A regional authority for vocational colleges is tendering for training workstations in which learners program a six-axis robot arm. The arm serves two benches and a belt conveyor, and it grips, lifts by suction and polishes. The exercises use existing aluminium tiles of 58 × 96 × 4 mm, carried between trays, and plastic blocks that learners stack.

Lessons run up to six hours a day, indoors, often on upper floors. Every unit must pass a 900 mm door. Learners make mistakes: an axis driven into its end at full speed must stop without damage. When the stop button is pressed or power fails, belt and tools must halt and a held part must not fall. With the cabinet open, nobody may be able to touch mains parts while working the main switch. A college technician must be able to change wear parts in the arm with hand tools.

The colleges have the controllers and put up the fence. A controller feeds six servo motors (three at 400 V, three at 200 V) and their 24 V brakes. It reads joint angles over RS-485, talks PROFINET and has a two-channel stop contact. The wall gives 230 V and compressed air at 0.6 MPa.

| Need | Target or limit |
|---|---|
| Workstations a year | 100 |
| Payload at the tool flange, tools included | 5 kg; 150 N in hard moves |
| Tool flange | ISO 9409-1-40-4-M6 |
| Reach, first axis to wrist centre | at least 1,250 mm |
| Repeatability when placing | ±0.2 mm |
| Tile from one bench to the other | within 5 s |
| Height of bench tops and belt | 600 to 800 mm |
| Floor under standing equipment | at most 2.6 × 2.4 m |
| Mass without controller | at most 400 kg |
| Trainee leaning on a bench | 800 N |
| Price without controller | at most €38,000 |

**Design reasoning**

## What learners do to the arm

Three load cases size the machine: 5 kg held at full stretch, 150 N at the flange in a hard move, and an axis hitting its end at full speed. The door and the floor limit ask for separate units. The price, spread over 100 cells a year, rules out expensive tooling.

## One arm and three separate units

| Choice | Kept | Rejected, and why |
|---|---|---|
| Arm's stand | 410 mm pedestal, anchored | On a bench 600 mm deep: (127 + 55 kg) × 9.81 × 0.3 m = 536 N·m holds it down, and the shoulder can brake with 1,029 N·m |
| Wrist motors | in the forearm, near the elbow | In the wrist: motor cables would twist through 700° of A4 |
| Tools | three on one fixed head | Tool changer: adds a rack and couplings to the price |
| Tool supply | conduit outside the forearm | Through the wrist: the 19 mm bore already holds a 14 mm drive tube |
| Arm castings | sand | Die casting: tools too dear for 100 a year; solid block: most of it becomes chips |

The pedestal puts the shoulder 810 mm above the floor, 150 mm over the benches. Offsets of 180, 600 and √(620² + 40²) mm give a reach of 1,401 mm. The farthest tile nest is about 1,145 mm from A1.

## Torque at full stretch

Estimated masses are 17 kg for the link, 16 kg for the forearm with its motors and 6 kg for the wrist. With the payload's centre 50 mm ahead of the flange and 50 mm off its axis, the axes need:

| Axis | Holding torque, N·m | Motor × ratio, N·m | Reducer rated / peak, N·m |
|---|---|---|---|
| A1 | none; turns about 36 kg·m² | 6 × 120 = 720 | 412 / 1,029 |
| A2 | about 275 | 720 | 412 / 1,029 |
| A3 | about 75 | 3.2 × 80 = 256 | 167 / 412 |
| A4, A5 | 5 × 9.81 × 0.139 = 6.8 | 0.4 × 90 = 36 | 16 / 34 |
| A6 | 5 × 9.81 × 0.05 = 2.5 | 0.4 × 50 = 20 | 7 / 23 |

The elbow's 167 N·m reducer would be too small at A2. A1 shares A2's motor and reducer, which saves a spare. The first three axes use cycloidal reducers and the wrist strain wave units; their output bearings carry the joints, with a second bearing at A5. At 3,100 rpm, A1 and A2 turn at 155°/s, just over their set speed of 154°/s.

The link's waist is 92 × 69 mm with 10 mm walls. As a plain box its section modulus is 64 cm³, so 1,029 N·m gives 16 MPa. Rounded corners raise that, but A356-T6 yields near 165 MPa.

## Wrist drive

A belt drives A4. A5's tube runs through the A4 unit, and A6's shaft runs inside the tube. Mitre gears and a belt in each cheek take the motion sideways. This adds play, but ahead of a 50 to 1 reducer: 0.1 mm in each of A6's two mitre pairs, at 10.6 mm radius, moves the cups about 0.05 mm.

## Conduit round a turning forearm

A spring retractor on the forearm feeds out up to 140 mm of conduit and pulls it back with 9 to 60 N. Beyond its tube the wrist's bow has 824 mm, or 964 mm with the stroke. The worst wrap needs an estimated 898 mm, still to be tested. A rotary feed-through lets A6 turn without the conduit.

The twelve motor and resolver cables loop inside the base drum for A1's ±155°. Four end at the A1 and A2 motors, two at the A3 motor and six in the forearm. A board behind the base reads the resolvers and reports over RS-485.

## Stops that take a full-speed hit

The stretched arm brings ½ × 36 × 2.69² = 130 J to A1's stop; the rotors raise this to an estimated 167 J. Its buffer takes ½ × 14.5 kN × 25 mm = 181 J. Each of A2's buffers takes about 180 J against an estimated 175 J, weight included. A3 and A5 have buffers too; A4 and A6 have none. These figures leave out a motor that keeps pushing: at A1, up to 1,029 N·m × 25 / 198 would add 130 J, so the controller must cut the drive within (181 − 167) / 1,029 / 2.69 = 5 ms of the hit. A2's 5 J of reserve don't allow even that, as 5 / 1,029 = 0.005 rad pass in under 2 ms: it needs longer buffers, and the forearm thicker stop lugs. A4 needs a buffered trailing stop, since its 700° exceed one turn, and A5 a buffer each way that the nose meets before the head meets the wrist. This costs all three axes some swing; the sizes have to be worked out. The model that follows has none of these longer buffers, thicker lugs and added stops yet, and they hold up its release. So does A1's jolt: with 46 kg·m², rotors included, its buffer slows the payload by up to 14,500 × 0.198 / 46 × 1.53 = 95 m/s². A5 then sees 5 × 95 × 0.139 = 66 N·m against a peak of 34, and A4 nearly as much with the hand bent down: the reducers' maker must allow that, or the buffer must be longer and softer. The stops of A2 and A3 need the same check.

## Three tools and a load that stays up

Gripper, suction plate and air spindle sit round one hub. The fingers open to 64 mm and close to 54 mm. Neighbouring blocks stand 1 mm apart, too close for a finger, so four cups lift them with 4 × 11 = 44 N.

At a stop, the relay cuts the belt drive and valve supply and vents the hose. The gripper's valve is bistable, and a closing spring in the gripper keeps 25 N without air. A check valve keeps the vacuum. Motor brakes hold the arm.

## Benches, belt and cabinet

Bolted slot profile needs no welding jig. The 10 mm front top sags about 0.4 mm under 800 N at its middle; a 2 mm deep lead-in round each tile nest helps the tile in. The belt runs 1,440 mm between rollers, and a light barrier sees a tile before the stop.

The front bench holds supply, PLC and relay. Its 24 V loads draw about 4.4 A of 5 A. A clear shroud covers the mains terminals, and the switch toggles stand through its roof.

## Materials and processes for 100 a year

| Pieces | Material | Process and what it asks |
|---|---|---|
| Base frame | cast iron | sand-cast, milled; it stands still, so weight costs no torque |
| Column, link, forearm, wrist and swing housings | A356, delivered as T6 | sand-cast hollow, milled; draft, core openings, raised lands |
| Gear housing, carrier, cartridges, tool head | 6061-T6 | milled, turned or laser-cut |
| Shafts, tool flange | C45 | turned, keyseats or holes milled; shafts ground |
| Pedestal | S235 | tube and plates welded, top then faced and reamed |
| Bench and conveyor frames | 6063-T6 profile | sawn, drilled, tapped |
| Bench panels | DC01, 1 mm | laser-cut, edges folded to fit the slots |
| Bench tops, trays | 6061-T6 | laser-cut, drilled; tray nests milled |
| Mains shroud | flame-retardant polycarbonate | laser-cut, bent hot |

Motors, reducers, bearings, belts, mitre gears, gripper, spindle, valves and electrical units are bought.

## Assembly and belt changes

The pedestal is welded, machined and anchored. Base, column and A1 reducer go on as one, followed by link, forearm and main motors. The wrist drive is built on the bench and slid into the forearm; wrist, covers and tool head follow. The rear bench's anchor holes are marked through its feet and drilled with the bench rolled aside. Benches and conveyor are wired last, and the conduit is threaded through.

To change a motor belt, four M4 screws release the whole wrist; motors and carrier then come off backward and the gear rooms stay shut. Those screws are strong enough: 150 N × 0.431 m, plus about 40 N·m from the wrist's own mass at 3 g, over 70 mm and shared by two, is about 750 N each, against some 4 kN of preload in an M4 screw of class 8.8.

## Check against the brief

| Need | Verdict |
|---|---|
| 100 a year | not shown; the processes suit it, but hours per workstation and suppliers' capacity have to be worked out |
| 5 kg, 150 N | torque met on every axis: 3 g triples the holding torques to 825, 225, 20 and 7.5 N·m, below each reducer's peak, and A2's motor briefly gives 1.15 times its rating; joint bearings to be tested; the head takes about 3 kg, leaving 2 kg for the part, which the cups hold only in gentle moves |
| Tool flange | met in hole pattern, threads and rim; the rim is turned to 49.98 mm, as 50 h8 starts at 49.961 mm and the 0.04 mm of play on the other spigots would just miss it |
| Reach | met, 1,401 mm |
| ±0.2 mm | open: 1 arcminute of play, usual in cycloidal reducers, makes ±0.17 mm at the farthest nest from A1 alone; a smaller play must be agreed with the maker, then the arm tested |
| Tile within 5 s | to be tested |
| Heights | met: benches 660 mm, belt 688 mm |
| Floor | met: 2.34 × 2.10 m; the moving arm sweeps beyond it, so the fence must allow for that; whether upper floors hold the anchors is open until the colleges state their slabs' thickness |
| 900 mm door | met: the widest unit is 617 mm over its handles |
| Mass | estimated 328 kg, to be weighed |
| 800 N on a bench | to be tested; on the rear bench's edge it tips with 36 N·m against about 45, and on loose feet a sideways push of 9 / 0.66 = 14 N would use up the difference, so its feet are bolted to the floor like the conveyor's. A push of 200 N then lifts each of the two far feet with (36 + 200 × 0.66 − 45) / 0.37 / 2 = 166 N. The anchor sits 50 mm beside the foot's stud and 15 mm from the lug's end, so it is pulled with up to 166 × 65 / 15 = 720 N, which is little for an M10 anchor in concrete. The front bench stands loose: its weight must be shown to resist the same push, or its feet anchored too |
| Full-speed stops | missed for A4, which has no stop to save the conduit, for A5 with the tool head on, which hits the wrist before the buffer, and for A2, whose reserve is gone in under 2 ms; the rest to be tested with the drive cut within 5 ms of the hit, which the colleges have yet to confirm; A1's jolt exceeds the peak torque of A4 and A5, which their maker has yet to allow; without both, A1 needs a longer buffer too; the forearm's stop lugs see an estimated 148 MPa against 165 |
| Halt of belt and tools, held load, covered mains | to be tested |
| Technician's repair | to be tested on a belt change |
| Six hours a day | not shown; the wrist motors' heat and the life of reducers, belts and conduit need working out |
| Controller, air and mains | provided for; to be tested together |
| €38,000 | not costed, which must be done before release; sand castings, slot profile, the fixed head and shared A1/A2 drives serve it |

Known weak spots remain. With the tool head on, the controller must keep A5 within ±100°, because the head meets the wrist just beyond. The conduit may bend tightly at the wrist holder, the rear of the retractor and the floor duct, so its bends there must be compared with its least radius, and the holders moved if need be, before release; the first cell needs watching there. The castings' strength depends on the foundry delivering them in T6.

design.py (build123d, millimetres) builds the pieces and their assembly, and ends with product, the parts list, where each made piece names the folder of its shop programs. Its other words: bodies: what moves as one, the first standing still; joins: how the copies of a body hold; joints: a tree, each at 0 in the pose drawn; after: joints that move first; loose: taken away before the rest moves; couples: gears, screws, belts and cables; springs: their two ends; order: each copy with the way it comes from, and how far; show: about six seconds of the product at work; stands: false if it is held, hung or bolted down; mounted: what a wall, door or bench holds; yearly: how many are made in a year; spec: the ratings, loads, sizes and flows of such a product; turn: leaves its place by turning; drives: what moves each axis; tools: tool points with their payload; harnesses: wires and cables with their ends, holds and runs, cut to length. Part 1 of 6:

FILE: design.py
"""Six-axis arm training workstation: a 5 kg arm on a pedestal, a three-tool head, two cabinet tables and a belt conveyor."""

import math
from bisect import bisect
from contextlib import contextmanager
from functools import cache
from itertools import accumulate
from types import SimpleNamespace as Sizes

from build123d import *


# ---------------------------------------------------------------- axes and pose
SHOULDER_OUT, SHOULDER_UP = 180, 400
LINK_LENGTH = 600
FOREARM_UP, FOREARM_LENGTH = 40, 620
FLANGE_OUT = 80
A1_POSE, A2_POSE, A3_POSE = 7, 9, -5.5  # from straight ahead, link upright, forearm square to the link

# ---------------------------------------------------------------- threads
PITCH = {3: 0.5, 4: 0.7, 5: 0.8, 6: 1, 8: 1.25, 10: 1.5, 12: 1.75, 16: 2}
TAP_DRILL = {3: 2.5, 4: 3.3, 5: 4.2, 6: 5, 8: 6.8, 10: 8.5, 12: 10.2, 16: 14}
CLEAR = {3: 3.4, 4: 4.5, 5: 5.5, 6: 6.6, 8: 9, 10: 11, 12: 13.5, 16: 18}
COUNTERBORE = {3: 6.5, 4: 7.5, 5: 9.5, 6: 11, 8: 14.5, 10: 17.5, 12: 20}
WASHER = {10: (10.5, 20, 2), 12: (13, 24, 2.5)}  # ISO 7089
PLUG_M, PLUG_PITCH, PLUG_RING = 8, 1, (8.2, 11.5, 1)  # DIN 908 M8 x 1 on a DIN 7603 ring
LEAD_IN = 0.5
PILOT_PLAY = 0.04  # off the diameter of every spigot but the tool flange's rim
RING_PRESS = 0.006  # of a bearing's ring that is pressed into its seat, or onto its k5 shaft
SLIP = 0.03  # off a journal that slides into a bearing already seated, and is bonded there, so that no press goes through the balls
KEY = Sizes(w=2, long=8, seat=1.2, way=1)  # DIN 6885 2 x 2, with the depths in shaft and hub; the drive tube's wall is too thin for the 4 x 4 of its diameter, so its hubs are broached 2 wide to order
GAUGE = Sizes(m=5, thread=5, tip=5.5, land=11)  # the zeroing probe pushes its pin up to 5 further out, into a notch of the next link
NOTCH = Sizes(mouth=4, centre=1.5, deep=3)  # a 90 degree vee
LUG_DRAFT = 1.2

# ---------------------------------------------------------------- pedestal and base
PEDESTAL_HIGH = 410
FLOOR_PLATE, FLOOR_PLATE_T, ANCHOR_PITCH = 490, 20, 370
TOP_PLATE, TOP_PLATE_T = 350, 20
POST, POST_WALL = 220, 6
POST_DRAIN, POST_DRAIN_D = (0, 10), 12
PLATE_DRAIN = (20, 5)  # mouths under the base's drains
BASE_SQUARE, BASE_T, BASE_BOLT_PITCH = 324, 22, 260
BASE_DOWELS, BASE_DRAINS = [(-146, 90), (146, -90)], [(x, y) for x in (-88, 88) for y in (-88, 88)]
DOWEL_SUNK, DOWEL_HEAD = 13, 14  # in blind holes of the top plate and of the base
PEDESTAL_EARTH, TRUNK_EARTH = (163, 163), (162, 100)
DRUM_R, DRUM_T, DRUM_SCREW_Z = 152, 1.5, 30
DRUM_SIDE = Sizes(span=135, bearings=(-22.5, 202.5), screws=(-55, 0, 55))  # both come off with the base bolted down
DRUM_REAR = Sizes(span=90, bearings=(90,), screws=(-39, 39))
DRUM_NOTCH = (66, 159)  # half width and top of the opening for horn and cables
A1_SEAT = 240  # the column's underside
TRUNK, TRUNK_WALL, TRUNK_END, BOX_Z, BOX_TILT = 140, 6, 262, 102, 18
TRUNK_R = 1.5 * TRUNK_WALL
TRUNK_FLOOR = BASE_T + 1  # the trunk hangs on the horn, clear of the base's foot
TRUNK_TOP = TRUNK_FLOOR + TRUNK
HORN = Sizes(x=-19, wide=78, front=136, back=232, r=14, top=TRUNK_TOP - TRUNK_WALL, bridge=125, wall=15, relief=25)  # cast on the base and tied to its tower, it carries the A1 stop
A1_DRAIN = Sizes(r=70, z=187, land=(90, 22, 9), ring=(14, 1.5))  # the plug in the tower's front, and the recess for an O-ring under the reducer's port
TRUNK_HOLDER = (40, 212)
BOX_W, BOX_H, BOX_DEEP, BOX_T = 190, 172, 80, 1.5
BOARD_W, BOARD_H, BOARD_T, BOARD_AT, BOARD_POST = 80, 120, 1.6, (47, 0), 8
RESOLVER_HEADERS, DATA_HEADER = [(-22, 17 * k - 42.5) for k in range(6)], (16, 51)
STOP_AT, STOP_PIN_D, STOP_PIN_Z = (-32, -195), 27, (221, 316)
STOP_SOCKET, STOP_BOSS = 48, (29, 34)  # how deep the pin sits in the column, and the radii of its boss at nose and root
STOP_FLAT = Sizes(z=294, wide=10, deep=2)  # a set screw in this flat keeps the pin in
STOP_FOOT, STOP_FOOT_AT, STOP_HIGH = (128, 64, 34), (8, 197), 95
STOP_SCREWS = [(x, y) for x in (-41, -7) for y in (178, 213)]
STOP_BUFFER, STOP_WEDGE, STOP_SEAT = (40, 50), 20, 54  # each buffer lies along the pin's path; it takes 181 J in 25 mm, at 14.5 kN
A1_GAUGE = Sizes(bearing=105, r=159.5, z=245)
GAUGE_POST = Sizes(d=12, spigot=10, sunk=18, press=0.02, head=8)

# ---------------------------------------------------------------- bought drives
MOTOR_BACK, MOTOR_THREAD = 50, 13  # from a main reducer's seat to its motor's flange, and the depth of that one's screw holes
BIG_MOTOR = Sizes(square=108, corner=138, length=163, flange=14, pilot=95, pcd=115, m=8, shaft=19, reach=40, stator=92, journal=20, race=47, wide=14)
ELBOW_MOTOR = Sizes(**{**vars(BIG_MOTOR), "length": 151})
MOTOR_SEAL = Sizes(od=BIG_MOTOR.race - 6, wide=6, lip=0.5)  # in the pilot of both; it keeps the reducer's oil from bearing, winding and brake
WRIST_MOTOR = Sizes(square=40, corner=53, length=100, flange=5, pilot=22, pcd=46, m=4, shaft=8, reach=28, stator=35, journal=8, race=19, wide=6)
RV40 = Sizes(od=190, pcd=175, m=8, pilot=160, rear=28, flange=22, nose=32, out=40, hub=128, out_pcd=90, out_m=12)
RV20 = Sizes(od=145, pcd=134, m=6, pilot=120, rear=28, flange=18, nose=26, out=33, hub=100, out_pcd=70, out_m=10)
A4_WAVE = Sizes(od=84, flange=(0, 7), pcd=74, screws=8, body=64, back=-28.5, front=16, hub=54, out=20, out_pcd=38, out_n=6, out_m=4, shaft=24)
A5_WAVE = Sizes(od=73, flange=(-4, 0), pcd=66, screws=8, body=58, back=-4, front=18, hub=46, out=21, out_pcd=32, out_n=6, out_m=3, dowel_pcd=32, shaft=10)
A6_WAVE = Sizes(od=64, flange=(0, 7), pcd=57, screws=6, body=48, back=-22, front=7, hub=38, out=9, out_pcd=16, out_n=4, out_m=4, dowel_pcd=29, shaft=10)
A4_INPUT, A4_INPUT_END, A4_INPUT_PCD, A4_BORE = 32, -35.5, 25.5, 19

# ---------------------------------------------------------------- column; rows are z, y0, y1, x0, x1, fullness, parting
COLUMN_ROWS = [(246, -140, 118, -118, 122, 2.1, 0), (268, -148, 100, -100, 108, 2.2, 0), (290, -168, 88, -88, 100, 2.3, 0), (318, -216, 62, -76, 90, 2.3, 0),
               (350, -246, 8, -69, 70, 2.3, 0), (400, -250, -46, -66, 32, 2.3, 0), (445, -240, -76, -64, 12, 2.3, 0), (474, -215, -128, -58, 6, 2.3, 0)]
SHOULDER_R, A2_SEAT, MOTOR_RECESS, MOTOR_FACE = 97, -72, 160, 140
COLUMN_DISC_T = 15
CABLE_EXIT_R, CABLE_EXIT_BEARINGS, CABLE_EXIT_D = 122, (64, 90), 36  # one for the cables of the A1 and A2 motors, one for the conduit
COLUMN_HOLDER, COLUMN_HOLDER_Z = (-126, -20), 249  # the link clears it at the buffer's full stroke
LOOP_HOLDER, LOOP_DROP = (118, 33), 30  # radius and bearing of the holder inside the drum
A1_PLUGS, A2_PLUGS = [(12, 62), (-62, -12)], [(12, 62), (12, -62)]
EYE_X = -32

# ---------------------------------------------------------------- end stops and gauges of A2 and A3: sectors about the axis, 0 behind it and 90 above; a buffer is met 2 degrees past each end
# The ends of a wedge stand `back` from their angles, so that lug and buffer lie square at half stroke
COLUMN_LUG = Sizes(radii=(84, 141), angles=(277, 328), back=36, root=0, top=-100)
COLUMN_WEB = Sizes(radii=(125, 160), angles=(281, 328), back=COLUMN_LUG.back, root=0, top=-92)  # ties the lug to the column's skirt
COLUMN_DISH = Sizes(d=280, floor=-58)  # room in the column's flank for the A2 buffers and the link's brow
LINK_BROW = Sizes(angles=(67, 113), top=-77, r=8)  # a swell over the lower hub, whose flanks strike the buffers; its rows are x, radii inside, at the flanks and at the top, and degrees off each flank
BROW_ROWS = [(-118, 96, 140, 196, 0), (-110, 96.3, 135, 166, 0.15), (-102, 96.6, 131, 145, 0.3), (-94, 96.9, 127, 132, 0.45), (-86, 97.3, 123, 125, 0.75), (-80, 98.5, 118, 120, 2), (LINK_BROW.top, 102, 112, 114, 5)]
LINK_LUG = Sizes(radii=(77, 110), angles=(258, 310), back=29, root=-120, top=-58)
ARM_LUGS = [Sizes(radii=(78, 109), angles=angles, root=0, top=-83) for angles in ((63, 85), (165, 182))]
A2_BUFFER = Sizes(d=30, long=50, r=113, x=-86)  # 95 Shore A: takes 181 J in 20 mm, at 18 kN; the loaded arm brings 117 J, and its weight up to 58 more
A3_BUFFER = Sizes(d=30, long=40, r=94, x=-71.5)  # takes 81 J in 20 mm, at 8.1 kN; the loaded forearm brings 55 J, and its weight up to 16 more
LINK_TAB = Sizes(radii=(97.5, 106), angles=(84, 96), root=-110, top=-62)
ARM_TAB = Sizes(radii=(78, 89), angles=(81, 99), root=0, top=-93)
A2_GAUGE = Sizes(x=-68, seat=103, notch=95.2)
GAUGE_LAND = (34, 20, 8.5)  # milled on the link's tab
A3_GAUGE = Sizes(x=-86, seat=84.5, notch=77.3)

# ---------------------------------------------------------------- link arm; rows are height, half width, x0, x1
LINK_ROWS = [(-90, 90, -174, -103), (40, 88, -181, -103), (110, 76, -186, -103), (200, 62, -184, -103), (320, 51, -175, -100), (420, 46, -164, -95),
             (490, 47, -155, -91), (545, 58, -148, -83), (590, 70, -145, -79), (670, 70, -145, -79)]
LINK_FULLNESS = (3.6, 3)  # of its section, on the inner and the outer side
LINK_PARTING, LINK_WALL = -126, 10
LINK_HOLE_Z, LINK_HOLE_D = 315, 48
LINK_HUB_T, LINK_VENTS = 22, [(-10, 0), (10, 0)]
STRAP_Z, STRAP_X, STRAP_T = (270, 330), -181, 6
STRAP_SCREWS, STRAP_HOLDERS = (-28, -4), (25, 63)

# ---------------------------------------------------------------- arm housing; rows are distance ahead of A3, bottom, top, half width
ARM_ROWS = [(-94, -94, 94, 55), (12, -93, 94, 55), (60, -74, 94, 55), (110, -42, 94, 55), (160, -19, 94, 55), (215, -14, 94, 55), (275, -14, 94, 55)]
ARM_ROOM_ROWS = [(40, -62, 87, 48), (75, -52, 87, 48), (110, -33, 87, 48), (160, -12, 87, 48), (215, -7, 87, 48), (252, -7, 87, 48)]
ARM_SWEEP = Sizes(start=-54, end=46, x=8, r=40)  # the side falls back round the A3 motor, which stands free behind it
A3_SEAT, ARM_FRONT, ARM_MOUTH = -52, 269, 87
SIDE_COVER, SIDE_COVER_AT, SIDE_COVER_X = (128, 68, 3), (-193, 42), 56
ARM_BOSSES, ARM_BOSS_Z, ARM_BOSS_SCREWS = (52, 222), 99, (-34, -16)
ARM_ENTRY, ARM_EXIT, ARM_EXIT_D = (-97, 54), (20, -112), 24  # cable holes
ARM_PLUG, ARM_PLUG_Z = (-24, 0), 86
A4_SEAT = 303
GEAR_HOUSING = (110, 108, 28)
GEAR_HOUSING_SCREWS = [(x, y) for x in (-47.5, 47.5) for y in (-35, 35)]  # a key reaches them with A4 at 55 either way: wrist, motors and belts come off as one
GEAR_HOUSING_DOWELS = [(-49, 0), (49, 0)]
COLLAR, SKIRT_BORE = (85, 93, 12), 95  # the collar runs inside the wrist's skirt and carries the A4 notch

# ---------------------------------------------------------------- wrist drive
BELT_PITCH, BELT_W, BELT_BACK, BELT_LINE, TOOTH_DEEP = 3, 6, 1.2, 0.38, 1.2  # HTD 3M
PULLEY_W, SMALL_TEETH, A4_TEETH, TUBE_TEETH, A5_TEETH = 9, 20, 36, 24, 30
REAR_BELTS = {4: (A4_TEETH, 49, 225, 263.5), 5: (TUBE_TEETH, 42, 315, 251), 6: (SMALL_TEETH, 40, 45, 240)}  # driven teeth, belt teeth, motor's bearing, plane
CHEEK_BELTS = {5: (A5_TEETH, 184), 6: (SMALL_TEETH, 140)}
CARRIER_BACK, CARRIER_T, CARRIER_SQUARE, CARRIER_PITCH = 228, 6, 85, 72
CARRIER_SUNK, CARRIER_BORE = 5, 15.02  # its screws' heads lie under the motors; it slides off its bearing, 15 G7, when the belts are changed
CARRIER_POST, CARRIER_FOOT, CARRIER_DOWELS = 45.5, 30, [(-16, 37), (-37, 16)]  # from the axis to three corner posts, and to the foot in the free corner
MOTOR_SLIDE = (-2.5, 1)  # each motor slides in its seat: in, so that the open end of its pulley enters the slack belt, and out to tension it
LONG_HUB, BRACKET_HIGH, BRACKET_T = (15, 19), 22, 5.5  # the hub of the A4 motor's pulley, and the bracket with its bearing
LONG_HUB_TURN = -9  # its set screw looks out between the bracket and the carrier's post
IDLER_AT, IDLER, IDLER_THROW = (74, 17), (17, 26, 5), 5  # bearing 6803 on an eccentric, on the back of each cheek belt
MITRE_MODULE, MITRE_TEETH, MITRE_FACE, MITRE_BACK, MITRE_SCREW = 1.25, 20, 5.5, 23.5, 19
SHAFT_D, INNER_D, TUBE_D, TUBE_BORE, SHAFT_START = 8, 6, 12, 7, 10.5
TUBE_SEAL = (10, 2)  # between tube and inner shaft
TUBE_BODY, TUBE_BEARING, JOURNAL = 14, (12, 21, 5), 18  # between the tube's two journals; bearing 6801; the length of each journal
SPACER = Sizes(od=27, bore=16, spigot=10, press=0.05)  # its spigot is pressed into the bore of the A4 output
TUBE_END, SHAFT_END = 246, 229.5  # ahead of A3
CARTRIDGE_D, CARTRIDGE_FLANGE, CARTRIDGE_PCD, CARTRIDGE_T = 30, 48, 40, 3
PIVOT_MORE, PIVOT_FLOAT = 14, 0.1  # the pivot cartridge is wider; it slides into the swing's bearing, which floats on it
GEAR_ROOM, GEAR_ROOM_FRONT = (58, 72, 16), (152, 162)  # section and front wall of the closed room of two mitre pairs
WAY_IN = Sizes(fork=52, cap=50, plate=48, screws=46, cored=40)  # one stepped bore from the fork to the screws on the A4 output
PLATE_T, END_CAP_T, WRIST_PLUG_Z, SWING_PLUG_Z = 8, 7, 48.5, 35

# ---------------------------------------------------------------- wrist; rows are distance behind its centre, half height, half width, fullness
WRIST_ROWS = [(-44, 44, 57, 6), (50, 46, 58, 5.5), (170, 51, 58, 4.5), (250, 52, 57, 4.5), (285, 52, 55, 4.2), (321, 53, 54, 4.2)]
CHEEK_X, FORK_X, FORK_DEEP = 43, 34.5, 75
COVER_R, COVER_T, COVER_WALL, COVER_CAP = 41, 16.5, 3.5, 1.5
GASKET_T, GASKET_GAP = 1, 0.8  # as cut, and as squeezed
COVER_SCREWS = [(y, z) for y in (28, 98, 168, 238) for z in (-35.5, 35.5)]
COVER_HOLE, COVER_RING = 12, (50, 58, 1)  # the groove round the cap: its diameters and depth
WRIST_SCALLOP = Sizes(start=270, up=29, r=10.5)  # in the four rear corners, before the gear housing's screws
A4_GAUGE, A5_GAUGE, A6_GAUGE = Sizes(at=(0, 310), seat=52.5), Sizes(at=(42.5, 0), seat=39), Sizes(ahead=71, seat=31.5)
A5_STOP, A5_BUFFER = (60, 0), (10, 25, 40)  # a sleeve on a pin across the fork meets the nose 3 degrees past each end
A5_PIN_SEAT = 9.98  # reamed under size, as only the press fit keeps that pin in its cheeks
SWING_R, SWING_X, NOSE_R, A6_SEAT = 39, 32, 32, 56
NOSE_RING, NOSE_LUG = (51, 65, 6), (14, 13)
FLANGE_D, FLANGE_PCD, FLANGE_RECESS, RECESS_DEEP = 50, 40, 25, 6  # ISO 9409-1-40-4-M6
FLANGE_RIM = 49.98  # 50 h8, which starts at 49.961
FLANGE_SUNK = 10.5  # its own screws lie under the recess
CONDUIT_D, TOOL_CONDUIT_D, BUNDLE_D, BRANCH_D, HOLDER_UP = 28, 21.5, 22.5, 14, 22
CONDUIT_GUIDE = Sizes(bore=36.5, od=40, long=204, x=-90, z=112)
GUIDE_BRACKET = Sizes(od=52, t=10, foot=10)
TRUMPET = Sizes(throat=28, od=48, skirt=12, rim=8, flare=7)
RETRACTOR = Sizes(ring=(36.2, 12), stroke=140, pocket=34, outer=32.5, wire=2, coils=15.5, free=215)  # it pulls with 9 N at rest and 60 N at the end of its stroke
RETRACTOR_SEAT = CONDUIT_GUIDE.long / 2
RETRACTOR_FITTED = 2 * RETRACTOR_SEAT - RETRACTOR.ring[1]
RETRACTOR_STOP = RETRACTOR_SEAT - RETRACTOR_FITTED + RETRACTOR.stroke
RING_TO_LINK, RING_TO_WRIST = 680, 1030  # the ring is clamped on the tool's conduit at these lengths from the holders

# ---------------------------------------------------------------- tool head, from the flange's face
DISC_D, DISC_T, DISC_LIP = 150, 7, 3
DISC_WAY = 13  # air and lead come through from the feed-through
HUB_SQUARE, HUB_END, HUB_BORE = 56, 65, 18
HUB_SPIGOT = (25, 4)  # into the disc and into the spindle's arm
SWIVEL = Sizes(bore=67, track=78, od=112, rotor=7, long=18, back=84, pcd=96, play=1)  # rotary feed-through round the wrist's nose, behind the disc: A6 turns without the conduit
SWIVEL_SCREWS, SWIVEL_AIR, SWIVEL_LEAD = (90, 210, 330), 290, 236  # bearings on its rotor
SWIVEL_PAD = Sizes(out=86, low=-HOLDER_UP, high=2, z=-13, thick=16, ports=-74, screws=(-66, -79))  # on its stator, outside the wrist's cover
HOLDER_ARM = Sizes(t=6, out=102, r=15, back=10)  # it holds the conduit on the axis of A5, turned a little towards the elbow
GRIPPER, GRIPPER_Z, JAW_STROKE = (42, 35, 62), 9, 5
FINGER_LONG = 52  # its tip stands ahead of the hoses
SUCTION_ANGLE, SUCTION_OUT, SUCTION_Z = -118, 104, 41
SUCTION_BRACKET = Sizes(wide=34, t=8, foot=(42, 8), slot=(32, 18), slot_at=48)
SUCTION_PLATE = Sizes(long=76, wide=56, t=10, waist=36, scallop=22)
CUPS = [(x, y) for x in (-30, 30) for y in (-18, 18)]  # all four lips lie on one tile
SPINDLE_AT, SPINDLE_ANGLE, SPINDLE_D = (71, -29), -52, 32
SPINDLE_ARM_T, CLAMP_PITCH, CLAMP_HIGH, FITTING_HIGH = 8, 44, 40, 15
VALVE_AT, VALVE_HIGH, CHECK_VALVE_HIGH = (-50, 0), 30, 24  # behind the hub

# ---------------------------------------------------------------- tables
TABLE_HIGH, TOP_T, OVERHANG, FRAME_UP = 660, 10, 25, 70
CASTOR_IN = 90  # from the foot, whose disc the swivelling wheel clears by 11
TOP_SCREW_IN = 90  # from the corners, along the front table's top rails
FRONT_TABLE = Sizes(at=(-24, -812), turn=0, long=920, wide=550)
REAR_TABLE = Sizes(at=(-928, -440), turn=3, long=410, wide=450)
P40 = Sizes(side=40, lip=4, room=20, shoulder=6.5, deep=12, floor=9)  # slot 8 profiles
P30 = Sizes(side=30, lip=2.2, room=16.5, shoulder=4.5, deep=9, floor=8)
SLOT, CORE = 8.2, 6.8
MID_RAIL_Z = 285
PANEL_T, PANEL_DEEP, PANEL_PLAY = 1, 7.6, 0.3
DOOR_GAP, HINGE_Z, HANDLE_Z, HANDLE_PITCH = 3, (190, 533), 346, 120
HINGE_HIGH, HINGE_PITCH, HINGE_T = 70, 40, 5
STRIKE_T, STRIKE_Z, DOOR_EARTH_Z = 5, 578, 200
FAN_AT, FAN_D, FAN_PITCH = (-140, 468), 114, 105
FAN_STUD, GRILLE_WIRE = 35, 1.8
TRAY, TRAY_BASE_T, TRAY_POST, TRAY_TOP_T = (160, 244), 5, 68, 8
TRAY_POSTS = [(x, y) for x in (-72, 72) for y in (-114, 0, 114)]
TRAY_SCREWS = [(0, -60), (0, 60)]
TRAY_NESTS, TILE = [(x, y) for x in (-33, 33) for y in (-56, 56)], (58, 96, 4)
NEST, NEST_DEEP = (TILE[0] + 1, TILE[1] + 1, 5.5), 3
NEST_LEAD_IN = (2, 30)  # its depth and angle
FRONT_TRAYS, REAR_TRAYS = [(-94, -10), (-330, -22)], [(-14, -96), (-16, 124)]
BRICK, STACKS = (120, 59.5, 24), {"Red brick": (326, -138), "Yellow brick": (330, 107)}
DIN_RAIL_LONG, DIN_RAIL_AT, DIN_RAIL_PITCH = 400, (130, 20), 370
MAINS_RAIL = Sizes(long=60, at=(-36, 58), pitch=40, up=90)  # on pillars, so that main switch and breaker are worked with the shroud on
SHROUD_WINDOW = (55, 46)  # DIN 43880, three modules
EARTH_FLANGE, EARTH_LUG = (18, 2), 5  # the flange bridges a profile's slot; the lugs' height
GLANDS = {"mains": (-30, 122), "controller": (70, 190), "conveyor": (300, 190), "air": (-366, 50), "fieldbus": (150, 190)}
CABINET_BUSH = (-136, 50)
SHROUD, SHROUD_AT, SHROUD_T, SHROUD_PILLARS = (114, 178, 152), (-19, 61), 2, [(-60, -12), (22, 134)]  # over all that carries 230 V
DUCT, DUCT_AT = (100, 420, 50), (-187, -470)
DUCT_HOLES, DUCT_HOLE_D = [(30 * k - 45, 20) for k in range(4)], 16
DUCT_HOLDERS = [(-180, 24), (125, 24)]

# ---------------------------------------------------------------- conveyor, from its driven roller
CONVEYOR_AT, ROLLER_Z = (901, -256), 656
CONVEYOR_LONG = 1440  # between the rollers
RAIL_X, RAIL_HIGH, END_BLOCK = 80, 60, 60
ROLLER_D, ROLLER_W, CONVEYOR_BELT_T, BED_T = 60, 128, 2, 5
LEG_IN, LEG_TIE_Z = 300, 445
FOOT_X, FOOT_BAR_T = 170, 15  # the feet stand wider than the legs
FOOT_LUG, FOOT_LUG_T = 50, 4  # each is anchored to the floor
TAKE_UP, TAKE_UP_SCREW, CROWN = 20, 90, 0.3  # the idler's blocks stand off on their screws, to tension and track the belt
BED_TIES = (120, 720, 1320)
STOP_BAR_Y, SENSOR_Y, GUIDE_Y, GUIDE_END = 112, 144, (163, 335), 40
BAR_OVER_BELT, BEAM_OVER_BELT = 1, 2  # both meet a tile of 4
COUPLING_HOUSING, SENSOR_BLOCK, SENSOR_SCREW = 36, (30, 36, 18), 10
DRIVE_STUB, ROLLER_FLAT = 47, 1  # the journal in the coupling and its flat


# ================================================================ lofted bodies
def section(x, y0, y1, z0, z1, n, mid, slope, side):
    """The outline across X at x: y0 to y1 wide at height mid, z0 to z1 high. n: 2 an ellipse, 3 full, 6 nearly square; (above, below) if they differ. Both halves lean in from mid by slope, the draft."""
    y, half, edges = (y0 + y1) / 2, (y1 - y0) / 2, []
    for high, power in zip((z1 - mid, z0 - mid), n if isinstance(n, tuple) else (n, n)):
        if abs(high) < 1e-6:
            edges.append(Edge.make_line((x, y1, mid), (x, y0, mid)))
            continue
        lean = min(slope * abs(high), 0.6 * half)
        turns = [k * math.pi / 400 for k in range(401)]
        rise = [abs(math.sin(t)) ** (2 / power) if 0 < k < 400 else 0 for k, t in enumerate(turns)]
        fine = [Vector(x, y + (half - lean * r) * math.copysign(abs(math.cos(t)) ** (2 / power), math.cos(t)), mid + high * r) for t, r in zip(turns, rise)]
        run = [0, *accumulate((b - a).length for a, b in zip(fine, fine[1:]))]
        spots = [(bisect(run, s := run[-1] * k / 12) - 1, s) for k in range(1, 12)]
        points = [fine[0], *(fine[i] + (fine[i + 1] - fine[i]) * ((s - run[i]) / (run[i + 1] - run[i])) for i, s in spots), fine[-1]]
        ways = [Vector(0, -lean, way * high).normalized() * (run[-1] / 12) for way in (1, -1)]
        edges.append(Edge.make_spline(points, ways, parameters=list(range(13)), scale=False))
    return Wire([edges[side < 0], Edge.make_line((x, y0, mid), (x, y1, mid))] if side else edges)


def rounded(s, depth, how):
    """Rows that close the end s over depth: a "dome", a barrel about "y" or "z" (which narrows at its tip, for draft), or "flat" with an edge of that radius."""
    x, y0, y1, z0, z1, n, mid = s
    y, out = (y0 + y1) / 2, []
    for f in (0.12, 0.2, 0.3, 0.4, 0.5, 0.6, 0.7, 0.8, 0.87, 0.93, 0.97, 0.99, 1):
        fy, fz = {"dome": (f, f), "y": (1, f), "z": (f, 1 - (1 - f) ** 4 * 1.3), "flat": (1, 1)}[how]
        edge = abs(depth) * (1 - f) * (how == "flat")
        out.append((x + depth * (1 - math.sqrt(1 - f * f)), y + (y0 - y) * fy + edge, y + (y1 - y) * fy - edge, mid + (z0 - mid) * fz + edge, mid + (z1 - mid) * fz - edge, n, mid))
    return out


def even(rows):
    """Rows at even steps, on curves that pass through the given ones and never overshoot them: a loft through uneven sections bulges."""
    flat = [(*r[:5], *(r[5] if isinstance(r[5], tuple) else (r[5], r[5])), r[6]) for r in rows]
    steps = [math.hypot(b[0] - a[0], max(abs(v - u) for u, v in zip(a[1:5], b[1:5]))) for a, b in zip(flat, flat[1:])]
    rates = [[(v - u) / h for u, v in zip(a, b)] for a, b, h in zip(flat, flat[1:], steps)]
    slopes = [rates[0], *([2 * p * q / (p + q) if p * q > 0 else 0 for p, q in zip(a, b)] for a, b in zip(rates, rates[1:])), rates[-1]]
    out, count = [], min(max(round(sum(steps) / 15), 20), 40)
    for i in range(count):
        s, k = i * sum(steps) / (count - 1), 0
        while k < len(steps) - 1 and s > steps[k]:
            s, k = s - steps[k], k + 1
        t, h = s / steps[k], steps[k]
        r = [(1 + 2 * t) * (1 - t) ** 2 * a + t * (1 - t) ** 2 * h * p + t * t * (3 - 2 * t) * b + t * t * (t - 1) * h * q for a, b, p, q in zip(flat[k], flat[k + 1], slopes[k], slopes[k + 1])]
        out.append((*r[:5], (r[5], r[6]), r[7]))
    return out


def laid(rows, wall, start, end, past):
    rows = [(*r[:5], r[5] if len(r) > 5 else 2.5, r[6] if len(r) > 6 else (r[3] + r[4]) / 2) for r in rows]
    if wall:
        slope = lambda k, i: (rows[min(k + 1, len(rows) - 1)][i] - rows[max(k - 1, 0)][i]) / (rows[min(k + 1, len(rows) - 1)][0] - rows[max(k - 1, 0)][0])
        rows = [(r[0], *(r[i] + wall * math.hypot(1, slope(k, i)) * (1 if i % 2 else -1) for i in range(1, 5)), *r[5:]) for k, r in enumerate(rows)]
    for way, how in ((1, start), (-1, end)):
        first, rest = (rows[0], rows[1:]) if way > 0 else (rows[-1], rows[-2::-1])
        first = (first[0] + way * (wall if how else -past * bool(wall)), *first[1:])
        rows = ((rounded(first, way * max(how[0] - wall, 1), how[1]) if how else [first]) + rest)[::way]
    return even(rows)


def body(rows, wall=0.0, start=None, end=None, side=0, past=1.0, draft=1.5, at=Plane.XY):
    """A smooth solid along X through rows (x, y0, y1, z0, z1, n, mid); n and mid may be left off; mid = z0 (a flat bottom) is for solid bodies with square or dome ends only.
    start, end: (depth, "dome", "y", "z" or "flat") closes that end inside the first or last x, round or with an edge radius, and the next row lies further in than depth; None cuts it square and leaves it open.
    With wall: the room inside, which runs past an open end. side: 1 or -1 gives only what lies above or below mid; a room then reaches 1 past it, so that a half shell is the one less the other. at: where X, Y and Z lie."""
    rows = [(*r[:6], r[6] - side * bool(wall)) for r in laid(rows, wall, start, end, past)]
    near = [(rows[max(k - 1, 0)], rows[min(k + 1, len(rows) - 1)]) for k in range(len(rows))]
    steep = [min(math.hypot(1, max(abs(b[1] - a[1]), abs(b[2] - a[2])) / (b[0] - a[0])), 4) for a, b in near]
    return Solid.make_loft([at * section(*r, math.tan(math.radians(draft)) * s, side) for r, s in zip(rows, steep)])


# ================================================================ features
ACROSS, AHEAD, UP = Plane.YZ, Plane.XZ, Plane.XY  # they look along +x, -y and +z
MIDDLE = [(0, 0)]
CUT = Mode.SUBTRACT


def polar(r, angle):
    return r * math.cos(math.radians(angle)), r * math.sin(math.radians(angle))


def ring(pcd, n, start=0):
    return [polar(pcd / 2, start + 360 * k / n) for k in range(n)]


def corners(w, h, at=(0, 0)):
    return [(at[0] + x * w / 2, at[1] + y * h / 2) for x in (-1, 1) for y in (-1, 1)]


def moved(plane, at):
    return Plane(plane.from_local_coords((*at, 0)), plane.x_dir, plane.z_dir)


def rod(plane, d, z0, z1, at=MIDDLE, mode=Mode.ADD):
    with Locations(*[moved(plane, p).offset((z0 + z1) / 2) for p in at]):
        Cylinder(d / 2, abs(z1 - z0), mode=mode)


def cone(plane, d0, d1, z0, z1, at=MIDDLE, mode=Mode.ADD):
    with Locations(*[moved(plane, p).offset((z0 + z1) / 2) for p in at]):
        Cone(*((d0 / 2, d1 / 2) if z1 > z0 else (d1 / 2, d0 / 2)), abs(z1 - z0), mode=mode)


def bore(plane, d, z0, z1, at=MIDDLE):
    rod(plane, d, z0, z1, at, CUT)


def seat(plane, d, z0, z1, at=MIDDLE):
    """A fitted bore with a lead-in at its mouth, z0."""
    bore(plane, d, z0, z1, at)
    cone(plane, d + 2 * LEAD_IN, d, z0, z0 + math.copysign(LEAD_IN, z1 - z0), at, CUT)


def tapped(plane, m, z0, z1, at=MIDDLE):
    """A blind thread from the face z0 to z1, drilled three pitches deeper."""
    bore(plane, m, z0, z1, at)
    bore(plane, TAP_DRILL[m], z1, z1 + math.copysign(3 * PITCH[m], z1 - z0), at)


def countersunk(plane, m, z0, z1, at=MIDDLE):
    """A hole for an ISO 10642 screw whose head is flush with z0."""
    bore(plane, CLEAR[m], z0, z1, at)
    cone(plane, 2.24 * m, CLEAR[m], z0, z0 + math.copysign((2.24 * m - CLEAR[m]) / 2, z1 - z0), at, CUT)


def slab(plane, w, h, z0, z1, at=MIDDLE, r=0, taper=0, mode=Mode.ADD):
    with BuildSketch(plane.offset(z0), mode=Mode.PRIVATE) as outline:
        with Locations(*at):
            RectangleRounded(w, h, r) if r else Rectangle(w, h)
    extrude(outline.sketch, abs(z1 - z0), dir=plane.z_dir * math.copysign(1, z1 - z0), taper=taper, mode=mode)


def prism(plane, outline, z0, z1, mode=Mode.ADD):
    """A sketch, or a polygon of points, extruded from z0 to z1."""
    face = Face(Wire.make_polygon([(*p, 0) for p in outline])) if isinstance(outline, list) else outline
    extrude(plane.offset(z0) * face, abs(z1 - z0), dir=plane.z_dir * math.copysign(1, z1 - z0), mode=mode)


def turned(profile, plane=UP, mode=Mode.ADD):
    """A profile of (radius, height) points, revolved about the plane's normal."""
    face = Face(Wire.make_polygon([plane.from_local_coords((r, 0, z)) for r, z in profile]))
    revolve(face, Axis(plane.origin, plane.z_dir), mode=mode)


def ridge(plane, z, at=MIDDLE, long=200, half=70):
    """Cuts machining stock back from a ridge at the parting, x = 0, so that it leaves the sand."""
    for p in at:
        side = moved(plane, p)
        prism(Plane(side.origin, side.x_dir, -side.y_dir), [(0, z), (half, z - half / 40), (half, z + 20), (-half, z + 20), (-half, z - half / 40)], -long / 2, long / 2, CUT)


def sleeve(d0, d1, z0, z1, plane=UP, mode=Mode.ADD):
    turned([(d0 / 2, z0), (d1 / 2, z0), (d1 / 2, z1), (d0 / 2, z1)], plane, mode)


def wrapped(r0, r1, apart):
    """The outline round two circles, one at the origin and one along x."""
    lean = math.degrees(math.acos((r0 - r1) / apart))
    (x0, y0), (x1, y1) = polar(r0, lean), polar(r1, lean)
    x1 += apart
    return Face(Wire([Edge.make_three_point_arc((x0, y0), (-r0, 0), (x0, -y0)), Edge.make_line((x0, -y0), (x1, -y1)),
                      Edge.make_three_point_arc((x1, -y1), (apart + r1, 0), (x1, y1)), Edge.make_line((x1, y1), (x0, y0))]))


def cast_lug(plane, s):
    """A cast sector or wedge about the plane's origin, with draft from its root to its top."""
    with BuildSketch(plane.offset(s.root), mode=Mode.PRIVATE) as sector:
        if hasattr(s, "back"):
            Polygon(*[Vector(r, side * s.back).rotate(Axis.Z, angle) for angle, side in zip(s.angles, (1, -1)) for r in s.radii[::side]], align=None)
        else:
            with BuildLine():
                inner, outer = (CenterArc((0, 0), r, s.angles[0], s.angles[1] - s.angles[0]) for r in s.radii)
                Line(inner @ 0, outer @ 0)
                Line(inner @ 1, outer @ 1)
            make_face()
        fillet(sector.vertices(), 3)
    extrude(sector.sketch, abs(s.top - s.root), dir=plane.z_dir * math.copysign(1, s.top - s.root), taper=LUG_DRAFT)


def lug_end(plane, s, end, buffer):
    """The plane that looks out of a lug's first (0) or last (1) end, where its buffer stands."""
    out, slope = Vector(*polar(1, s.angles[end] + 180 * end - 90)), math.tan(math.radians(LUG_DRAFT))
    at = Vector(*polar(buffer.r, s.angles[end]), buffer.x) - out * (slope * abs(buffer.x - s.root) + getattr(s, "back", 0))
    return Plane(plane.location * Plane(at, z_dir=out + (0, 0, math.copysign(slope, s.top - s.root))).location)


def notch(mouth):
    """The vee in which a gauge's pin finds its axis' zero."""
    cone(mouth, NOTCH.mouth + 1, NOTCH.centre, 0.5, (NOTCH.centre - NOTCH.mouth) / 2, mode=CUT)
    bore(mouth, NOTCH.centre, 0, -NOTCH.deep)


def plug_hole(mouth, deep):
    """A spot face and a fine thread for a screw plug."""
    bore(mouth, 14, 0, 14)
    bore(mouth, PLUG_M, 0, -10)
    bore(mouth, PLUG_M - PLUG_PITCH, 0, -deep)


def key(d, z, long=KEY.long, mode=Mode.ADD):
    """A key on the +x side of a shaft along z, or its seat."""
    with BuildSketch(mode=Mode.PRIVATE) as outline:
        with Locations((0, z)):
            SlotOverall(long, KEY.w, rotation=90)
    prism(ACROSS, outline.sketch, d / 2 - KEY.seat, d / 2 - KEY.seat + KEY.w, mode)


def keyway(d, z0, z1):
    slab(UP, d / 2 + KEY.way, KEY.w, z0, z1, [((d / 2 + KEY.way) / 2, 0)], mode=CUT)


def hexagon(across):
    return ring(across / math.cos(math.pi / 6), 6)


def folded(w, h, deep, t, sides="xy", relief=1.5):
    """A sheet on z = 0, w by h outside, with flanges bent up at an inner radius of one thickness on its x sides, its y sides or both."""
    flat_w, flat_h = w - 4 * t * ("x" in sides), h - 4 * t * ("y" in sides)
    slab(UP, flat_w, flat_h, 0, t)
    for angle in [0, 180] * ("x" in sides) + [90, 270] * ("y" in sides):
        out, long = (flat_w / 2, flat_h) if angle % 180 == 0 else (flat_h / 2, flat_w)
        long -= 2 * relief * (sides == "xy")
        with BuildSketch(mode=Mode.PRIVATE) as flange:
            with BuildLine():
                CenterArc((out, 2 * t), 2 * t, -90, 90)
                CenterArc((out, 2 * t), t, -90, 90)
                Polyline((out + t, 2 * t), (out + t, deep), (out + 2 * t, deep), (out + 2 * t, 2 * t))
                Line((out, 0), (out, t))
            make_face()
        prism(AHEAD.rotated((0, 0, angle)), flange.sketch, -long / 2, long / 2)


def pitch_r(teeth):
    return teeth * BELT_PITCH / (2 * math.pi)


def centres(driven, belt):
    """Between a small pulley and one of `driven` teeth, under a belt of `belt` teeth."""
    free = BELT_PITCH * (belt - (driven + SMALL_TEETH) / 2)
    return (free + math.sqrt(free ** 2 - 8 * (pitch_r(driven) - pitch_r(SMALL_TEETH)) ** 2)) / 4


def cheek_centres(driven, belt):
    """Shorter by what the idler takes up of the belt."""
    (y, z), apart = IDLER_AT, centres(driven, belt)
    dip = pitch_r(driven) + pitch_r(SMALL_TEETH - driven) * y / apart - BELT_LINE + BELT_BACK + IDLER[1] / 2 - z
    return apart - dip ** 2 / 4 * (1 / y + 1 / (apart - y))


def laced(*wheels):
    """The outline round wheels (x, y, r), anticlockwise; one with a negative radius presses on it from outside."""
    spans = []
    for (x0, y0, r0), (x1, y1, r1) in zip(wheels, wheels[1:] + wheels[:1]):
        out = Vector(*polar(1, math.degrees(math.atan2(y1 - y0, x1 - x0) - math.acos((r0 - r1) / math.hypot(x1 - x0, y1 - y0)))))
        spans.append(Edge.make_line(Vector(x0, y0) + out * r0, Vector(x1, y1) + out * r1))
    return Face(Wire([e for a, b in zip(spans, spans[1:] + spans[:1]) for e in (a, Edge.make_tangent_arc(a @ 1, a % 1, b @ 0))]))


SHOULDER = moved(ACROSS, (-SHOULDER_OUT, SHOULDER_UP))
ELBOW = moved(ACROSS, (0, LINK_LENGTH))
FOREARM = moved(AHEAD, (0, FOREARM_UP))
BEHIND = Plane(origin=(0, 0, 0), x_dir=(1, 0, 0), z_dir=(0, 1, 0))
A5_APEX, A6_APEX = cheek_centres(*CHEEK_BELTS[5]), cheek_centres(*CHEEK_BELTS[6])
IDLER_SCREW = (IDLER_AT[0] + IDLER_THROW, IDLER_AT[1])
WRIST_MOTOR_AT = {n: polar(centres(teeth, belt), angle) for n, (teeth, belt, angle, _) in REAR_BELTS.items()}
WRIST_BACK, WRIST_SEAT = FOREARM_LENGTH - A4_SEAT - 1, FOREARM_LENGTH - A4_SEAT - A4_WAVE.out
WRIST_WALL, WRIST_BRIDGE = A5_APEX + MITRE_BACK + 1, A6_APEX + MITRE_BACK + 1


def case_screws(g):
    """Of a strain wave unit."""
    return ring(g.pcd, g.screws, 30 * (g is A6_WAVE))


def output_screws(g):
    """Of a strain wave unit; its dowels lie between them, on x."""
    return ring(g.out_pcd, g.out_n, 180 / g.out_n)


def radial(angle, z):
    """The plane that looks outward from the z axis."""
    return Plane(origin=(0, 0, z), x_dir=(0, 0, 1), z_dir=(*polar(1, angle), 0))


DRUM_SCREWS = [bearing + angle for s in (DRUM_SIDE, DRUM_REAR) for bearing in s.bearings for angle in s.screws]
A2_BUFFERS = [lug_end(SHOULDER, COLUMN_LUG, end, A2_BUFFER) for end in (0, 1)]
A3_BUFFERS = [lug_end(ACROSS, s, end, A3_BUFFER) for end, s in enumerate(ARM_LUGS)]
NOTCHES = {  # each faces its gauge when the arm looks straight ahead, the link is upright, and forearm and flange are level
    1: radial(A1_GAUGE.bearing, A1_GAUGE.z).offset(DRUM_R),
    2: Plane((A2_GAUGE.x, -SHOULDER_OUT, SHOULDER_UP + A2_GAUGE.notch)),
    3: Plane((A3_GAUGE.x, 0, LINK_LENGTH + A3_GAUGE.notch)),
    4: radial(90, FOREARM_LENGTH - A4_GAUGE.at[1] - ARM_FRONT).offset(COLLAR[1] / 2),
    5: moved(ACROSS, A5_GAUGE.at).offset(SWING_X),
    6: radial(180, A6_GAUGE.ahead - FLANGE_OUT).offset(FLANGE_RIM / 2),
}


# ================================================================ castings: outer body with its stock, cores, then machining
GAUGE_POST_AT = polar(A1_GAUGE.r, A1_GAUGE.bearing)
DRAIN_MOUTH = radial(-90, A1_DRAIN.z).offset(A1_DRAIN.r)
DRAIN_LAND = (0, -A1_DRAIN.r - A1_DRAIN.land[1] / 2, A1_DRAIN.z - A1_DRAIN.land[2])


def horn_outline(front, more=0):
    """The horn in plan, from `front` to its back, and larger at the sides and the back by `more`."""
    with BuildSketch(mode=Mode.PRIVATE) as outline:
        with Locations((HORN.x, (front + HORN.back + more) / 2)):
            RectangleRounded(HORN.wide + 2 * more, HORN.back + more - front, HORN.r)
    return outline.sketch


@cache
def base_body():
    top = A1_SEAT - RV40.out + 8
    with BuildPart() as base:
        with BuildSketch(UP.offset(-3)):
            RectangleRounded(BASE_SQUARE, BASE_SQUARE, 35)
        extrude(amount=BASE_T + 6, taper=2)
        turned([(138, 20), (DRUM_R + 2, 20), (DRUM_R + 1, 38), (140, 38)])  # spigot for the drum
        turned([(0, 20), (92, 20), (79, 34), (74, top), (0, top)])  # tower
        extrude(UP.offset(BASE_T - 1) * horn_outline(100, HORN.relief), 20, taper=-2, mode=CUT)  # no cutter reaches the foot beside the horn
        add(horn_body())
    return base.part


def horn_body():
    with BuildPart() as horn:  # it dips towards the tower, under the cable loop
        extrude(UP.offset(-3) * horn_outline(20), HORN.top + 6, taper=LUG_DRAFT)
        with BuildSketch(ACROSS) as dip:
            Polygon((0, HORN.bridge), (HORN.front - 8, HORN.bridge), (HORN.front + 2, HORN.top + 8), (0, HORN.top + 8), align=None)
            fillet(dip.vertices().sort_by(Axis.X)[2], 15)
        extrude(amount=TRUNK, both=True, mode=CUT)
    return horn.part

@cache
def base_cores():
    roof = A1_SEAT - RV40.out - LINK_HUB_T - 3
    with BuildPart() as core:
        turned([(0, -45), (64, -45), (67, -3), (62, roof - 5), (57, roof), (0, roof)])
    with BuildPart() as hollow:  # of the horn
        outline = UP.offset(-3) * horn_outline(84, -HORN.wall)
        extrude(outline, HORN.bridge - HORN.wall + 3, taper=LUG_DRAFT)
        fillet(hollow.edges().group_by(Axis.Z)[-1], 8)
        extrude(outline, 42, dir=(0, 0, -1), taper=4)
    return [core.part, hollow.part]


def make_base_frame():
    top, beside_horn = A1_SEAT - RV40.out, horn_outline(0, HORN.relief / 2)
    with BuildPart() as base:
        add(base_body())
        add(base_cores(), mode=CUT)
        slab(UP, 500, 500, -10, 0, mode=CUT)
        with BuildSketch(UP.offset(BASE_T)):  # the foot is milled round the drum's spigot
            Circle(BASE_SQUARE)
            Circle(DRUM_R - DRUM_T, mode=CUT)
            add(beside_horn, mode=CUT)
        extrude(amount=40, mode=CUT)
        bore(UP, 200, top + 5, top + 20)
        seat(UP, RV40.hub, top + 5, top)
        bore(UP, CLEAR[RV40.out_m], top, top - 30, ring(RV40.out_pcd, 6))
        bore(UP, COUNTERBORE[RV40.out_m], top - LINK_HUB_T, top - 40, ring(RV40.out_pcd, 6))
        bore(UP, CLEAR[16], 0, BASE_T, corners(BASE_BOLT_PITCH, BASE_BOLT_PITCH))
        seat(UP, 10, 0, DOWEL_HEAD + 0.5, BASE_DOWELS)
        bore(UP, CLEAR[6], 0, BASE_T + 3, BASE_DRAINS)
        prism(UP, horn_outline(100, 1), HORN.top, HORN.top + 10, CUT)
        tapped(UP, 12, HORN.top, HORN.top - 23, STOP_SCREWS)
        seat(UP, GAUGE_POST.spigot, HORN.top, HORN.top - GAUGE_POST.sunk - 2, [GAUGE_POST_AT])
        bore(UP, A1_DRAIN.ring[0], top, top - A1_DRAIN.ring[1])  # the A1 oil runs down here, and out through the tower's roof
        bore(UP, PLUG_M - PLUG_PITCH, top, A1_DRAIN.z - 4)
        slab(UP, *A1_DRAIN.land[:2], DRAIN_LAND[2], top + 10, [DRAIN_LAND[:2]], mode=CUT)
        plug_hole(DRAIN_MOUTH, A1_DRAIN.r - 1)
        for angle in DRUM_SCREWS:
            bore(radial(angle, DRUM_SCREW_Z), 4, 132, DRUM_R)
    return base.part


CABLE_EXITS = [polar(CABLE_EXIT_R, bearing) for bearing in CABLE_EXIT_BEARINGS]
STOP_SCREW = moved(AHEAD, (STOP_AT[0], STOP_FLAT.z)).offset(-STOP_AT[1])
HOLDER_LAND = ((COLUMN_HOLDER[0] + 22, COLUMN_HOLDER[1], COLUMN_HOLDER_Z + 12), 78, 24, 8.5)


@cache
def column_body():
    rim, mouth = A1_SEAT + COLUMN_DISC_T, STOP_PIN_Z[1] - STOP_SOCKET
    with BuildPart() as boss:  # round the socket of the stop pin
        prism(moved(UP, STOP_AT), wrapped(*STOP_BOSS, -STOP_AT[0]), mouth - 1, STOP_PIN_Z[1] + 2)
        ridge(-UP, 0.8 - mouth, long=500)
        split(bisect_by=ACROSS, keep=Keep.BOTTOM)
    with BuildPart() as column:
        add(body([(z, -y1, -y0, *rest) for z, y0, y1, *rest in COLUMN_ROWS], at=Plane(origin=(0, 0, 0), x_dir=(0, 0, 1), z_dir=(1, 0, 0))))
        prism(UP, [(2, -198), (100, -194), (100, -300), (2, -300)], 280, 480, CUT)  # blunt end of the lip under the A2 motor
        cone(SHOULDER, COLUMN_DISH.d, COLUMN_DISH.d + 60, COLUMN_DISH.floor, COLUMN_DISH.floor - 70, mode=CUT)
        turned([(0, A1_SEAT - 8), (DRUM_R, A1_SEAT - 8), (DRUM_R, rim - 5), (DRUM_R - 3, rim - 2), (0, rim + 20)])
        ridge(-UP, 5.8 - A1_SEAT, long=320, half=160)
        turned([(0, A2_SEAT - 3), (SHOULDER_R - 2, A2_SEAT - 3), (SHOULDER_R, 0), (SHOULDER_R - 4, 3), (0, 3)], SHOULDER)
        add(boss.part)
        for sector in (COLUMN_LUG, COLUMN_WEB):
            cast_lug(SHOULDER, sector)
    return column.part


@cache
def column_cores():
    floor, back = A1_SEAT + MOTOR_BACK, A2_SEAT + MOTOR_BACK
    with BuildPart() as upright:  # the A1 motor's well and the gear room under it
        turned([(0, 185), (77, 190), (77, A1_SEAT + 27), (45, A1_SEAT + 27), (45, floor + 3), (75, floor + 3), (78, floor + 8), (78, 420), (0, 425)])
    with BuildPart() as level:  # the A2 motor's recess and its gear room
        turned([(0, -115), (68, -115), (70, A2_SEAT + 27), (45, A2_SEAT + 27), (45, back + 3), (MOTOR_RECESS / 2 - 3, back + 3), (MOTOR_RECESS / 2, back + 6),
                (MOTOR_RECESS / 2, 0), (MOTOR_RECESS / 2 - 3, 115), (0, 115)], SHOULDER)
    with BuildPart() as neck:  # hollow under the shoulder
        with BuildSketch(UP.offset(190)):
            with Locations((6, -118)):
                Ellipse(52, 16)
        extrude(amount=122)
    return [upright.part, level.part, neck.part]


def make_column():
    floor, back, rim = A1_SEAT + MOTOR_BACK, A2_SEAT + MOTOR_BACK, A1_SEAT + COLUMN_DISC_T
    crown = SHOULDER_UP + SHOULDER_R - 3
    with BuildPart() as column:
        add(column_body())
        add(column_cores(), mode=CUT)
        bore(UP, 320, 220, A1_SEAT)
        bore(SHOULDER, RV40.od + 3, A2_SEAT, -110)
        for plane, face, motor, plugs in ((UP, A1_SEAT, floor, A1_PLUGS), (SHOULDER, A2_SEAT, back, A2_PLUGS)):
            seat(plane, RV40.pilot, face, face + RV40.rear + 2)
            tapped(plane, RV40.m, face, face + 15, ring(RV40.pcd, 16, 11.25))
            bore(plane, MOTOR_FACE, motor, motor + 6)
            seat(plane, BIG_MOTOR.pilot, motor, face)
            tapped(plane, BIG_MOTOR.m, motor, motor - MOTOR_THREAD, ring(BIG_MOTOR.pcd, 4, 45))  # they end short of the oil
            bore(plane, PLUG_M, motor, face, plugs)  # filler and vent of A1, filler and drain of A2
        bore(UP, 46, rim - 2, rim + 40, CABLE_EXITS)
        bore(UP, CABLE_EXIT_D, A1_SEAT, rim, CABLE_EXITS)
        slab(ACROSS, *HOLDER_LAND[1:3], -DRUM_R, HOLDER_LAND[0][0], [HOLDER_LAND[0][1:]], r=HOLDER_LAND[3], mode=CUT)
        bore(UP, 5, A1_SEAT, rim, [COLUMN_HOLDER])
        tapped(UP, 5, A1_SEAT, A1_SEAT + 10, [polar(*LOOP_HOLDER)])
        bore(UP, 26, crown, crown + 10, [(EYE_X, -SHOULDER_OUT)])
        tapped(UP, 10, crown, crown - 20, [(EYE_X, -SHOULDER_OUT)])
        bore(UP, STOP_PIN_D, rim, STOP_PIN_Z[1], [STOP_AT])
        bore(STOP_SCREW, 8, 0, STOP_BOSS[1])
        for face in A2_BUFFERS:
            tapped(face, 8, 0, -11)
        notch(NOTCHES[1])
        notch(NOTCHES[2])
    return column.part


LINK_PLANE = Plane(origin=(0, 0, 0), x_dir=(0, 0, 1), z_dir=(1, 0, 0))
LINK_HUBS = ((ACROSS, RV40, A2_SEAT - RV40.out), (ELBOW, RV20, A3_SEAT - RV20.out))  # each with its reducer and that one's output face


def brow_outline(x, inner, flank, outer, back):
    """A sector about A2, with an arched top and round corners."""
    start, end = LINK_BROW.angles[0] + back, LINK_BROW.angles[1] - back
    a, b, c, d = polar(inner, start), polar(flank, start), polar(flank, end), polar(inner, end)
    sector = Face(Wire([Edge.make_line(a, b), Edge.make_three_point_arc(b, (0, outer), c), Edge.make_line(c, d), Edge.make_three_point_arc(d, (0, inner), a)]))
    return ACROSS.offset(x) * sector.fillet_2d(min(LINK_BROW.r, 0.4 * (flank - inner)), sector.vertices())


@cache
def link_body():
    rows = [(z, -half, half, x0, x1, LINK_FULLNESS, LINK_PARTING) for z, half, x0, x1 in LINK_ROWS]
    with BuildPart() as link:
        add(body(rows, start=(90, "z"), end=(70, "z"), at=LINK_PLANE))
        cone(ACROSS, 174, 170, LINK_PARTING, -102)
        cone(ELBOW, 134, 130, LINK_PARTING, -77)
        slab(ACROSS, 60, 30, -150, STRAP_X - 2, [(-14, z) for z in STRAP_Z], r=10, taper=3)
        loft([brow_outline(*row) for row in BROW_ROWS])
        for plane, sector in ((ELBOW, LINK_LUG), (ACROSS, LINK_TAB)):
            cast_lug(plane, sector)
        slab(ELBOW, 16, 20, LINK_PARTING, -81, [(0, 68)], r=3, taper=LUG_DRAFT)  # pad for the A3 notch
        for plane, _, face in LINK_HUBS:
            cone(plane, 38, 44, face - 7, face + 12, mode=CUT)  # relief in the seat
    return link.part


@cache
def link_cores():
    rows = [(z, -half, half, x0, x1, LINK_FULLNESS, LINK_PARTING) for z, half, x0, x1 in [(84, 80, -184, -103), *LINK_ROWS[3:7], (538, 55, -149, -84)]]
    with BuildPart() as beam:
        add(body(rows, LINK_WALL, past=0, at=LINK_PLANE))
        cone(ACROSS, LINK_HOLE_D + 1, LINK_HOLE_D - 2, LINK_PARTING, -70, [(0, LINK_HOLE_Z)])
        cone(ACROSS, 40, 35, -125, -210, [(0, 150), (0, 460)])  # core holes on the outer side
    dishes = []
    for plane, gear, face in LINK_HUBS:  # the bolts lie in a dish
        r, floor = gear.out_pcd / 2 + 18, face - LINK_HUB_T - 2
        with BuildPart() as dish:
            turned([(0, floor), (r - 5, floor), (r, floor - 5), (r - 2.5, floor - 75), (0, floor - 75)], plane)
        dishes.append(dish.part)
    return [beam.part, *dishes]


def make_link_arm():
    with BuildPart() as link:
        add(link_body())
        add(link_cores(), mode=CUT)
        for plane, gear, face in LINK_HUBS:
            bore(plane, gear.od + 2, face + 5, face + 20)
            seat(plane, gear.hub, face + 5, face)
            bore(plane, CLEAR[gear.out_m], face, face - 30, ring(gear.out_pcd, 6))
            bore(plane, WASHER[gear.out_m][1] + 1, face - LINK_HUB_T, face - 30, ring(gear.out_pcd, 6))
            bore(plane, CLEAR[6], face, face - 30, LINK_VENTS)
        slab(ACROSS, 70, 34, STRAP_X, STRAP_X - 10, [(-14, z) for z in STRAP_Z], r=11, mode=CUT)
        bore(ACROSS, 5, STRAP_X, STRAP_X + 28, [(y, z) for y in STRAP_SCREWS for z in STRAP_Z])
        slab(ACROSS, *GAUGE_LAND[:2], LINK_BROW.top + 1, LINK_TAB.top, [(0, A2_GAUGE.seat + GAUGE_LAND[1] / 2)], r=GAUGE_LAND[2], mode=CUT)
        bore(UP, GAUGE.m, A2_GAUGE.notch, A2_GAUGE.seat, [(A2_GAUGE.x, 0)])
        notch(NOTCHES[3])
    return link.part


ARM_DRAINS = ring(152, 4, 22.5)  # from the motor's recess
ARM_PLUGS = [Plane((*ARM_PLUG, side * ARM_PLUG_Z), z_dir=(0, 0, side)) for side in (-1, 1)]
ARM_PLANE = Plane(origin=(0, 0, 0), x_dir=(0, -1, 0), z_dir=(-1, 0, 0))


@cache
def arm_body():
    with BuildPart() as arm:
        add(body([(u, z0, z1, -half, half, 5.5, 0) for u, z0, z1, half in ARM_ROWS], start=(94, "z"), at=ARM_PLANE))
        with BuildSketch(mode=Mode.PRIVATE) as swept:
            s, side = ARM_SWEEP, ARM_ROWS[0][3]
            Polygon((s.x, s.end), (2 * side - s.x, 2 * s.start - s.end), (2 * side, 2 * side), (s.x, 2 * side), align=None)
            fillet(swept.vertices().sort_by_distance((s.x, s.end))[0], s.r)
        prism(UP, swept.sketch, -2 * side, 2 * side, CUT)
        cone(ACROSS, 154, 150, -30, A3_SEAT - 4)
        cone(ACROSS, 16, 18, A3_SEAT + 9, A3_SEAT - 6, ARM_DRAINS, CUT)
        slab(ACROSS, SIDE_COVER[0] + 6, SIDE_COVER[1] + 6, 40, SIDE_COVER_X + 2, [SIDE_COVER_AT], r=10, taper=5)
        with BuildSketch(UP.offset(75)):
            with Locations(*[(0, -u) for u in ARM_BOSSES]):
                Ellipse(46, 14)
        extrude(amount=ARM_BOSS_Z + 5 - 75)
        ridge(UP, ARM_BOSS_Z + 3, [(0, -u) for u in ARM_BOSSES], 40)
        ridge(FOREARM, ARM_FRONT + 3.5)
        for sector in (*ARM_LUGS, ARM_TAB):
            cast_lug(ACROSS, sector)
    return arm.part
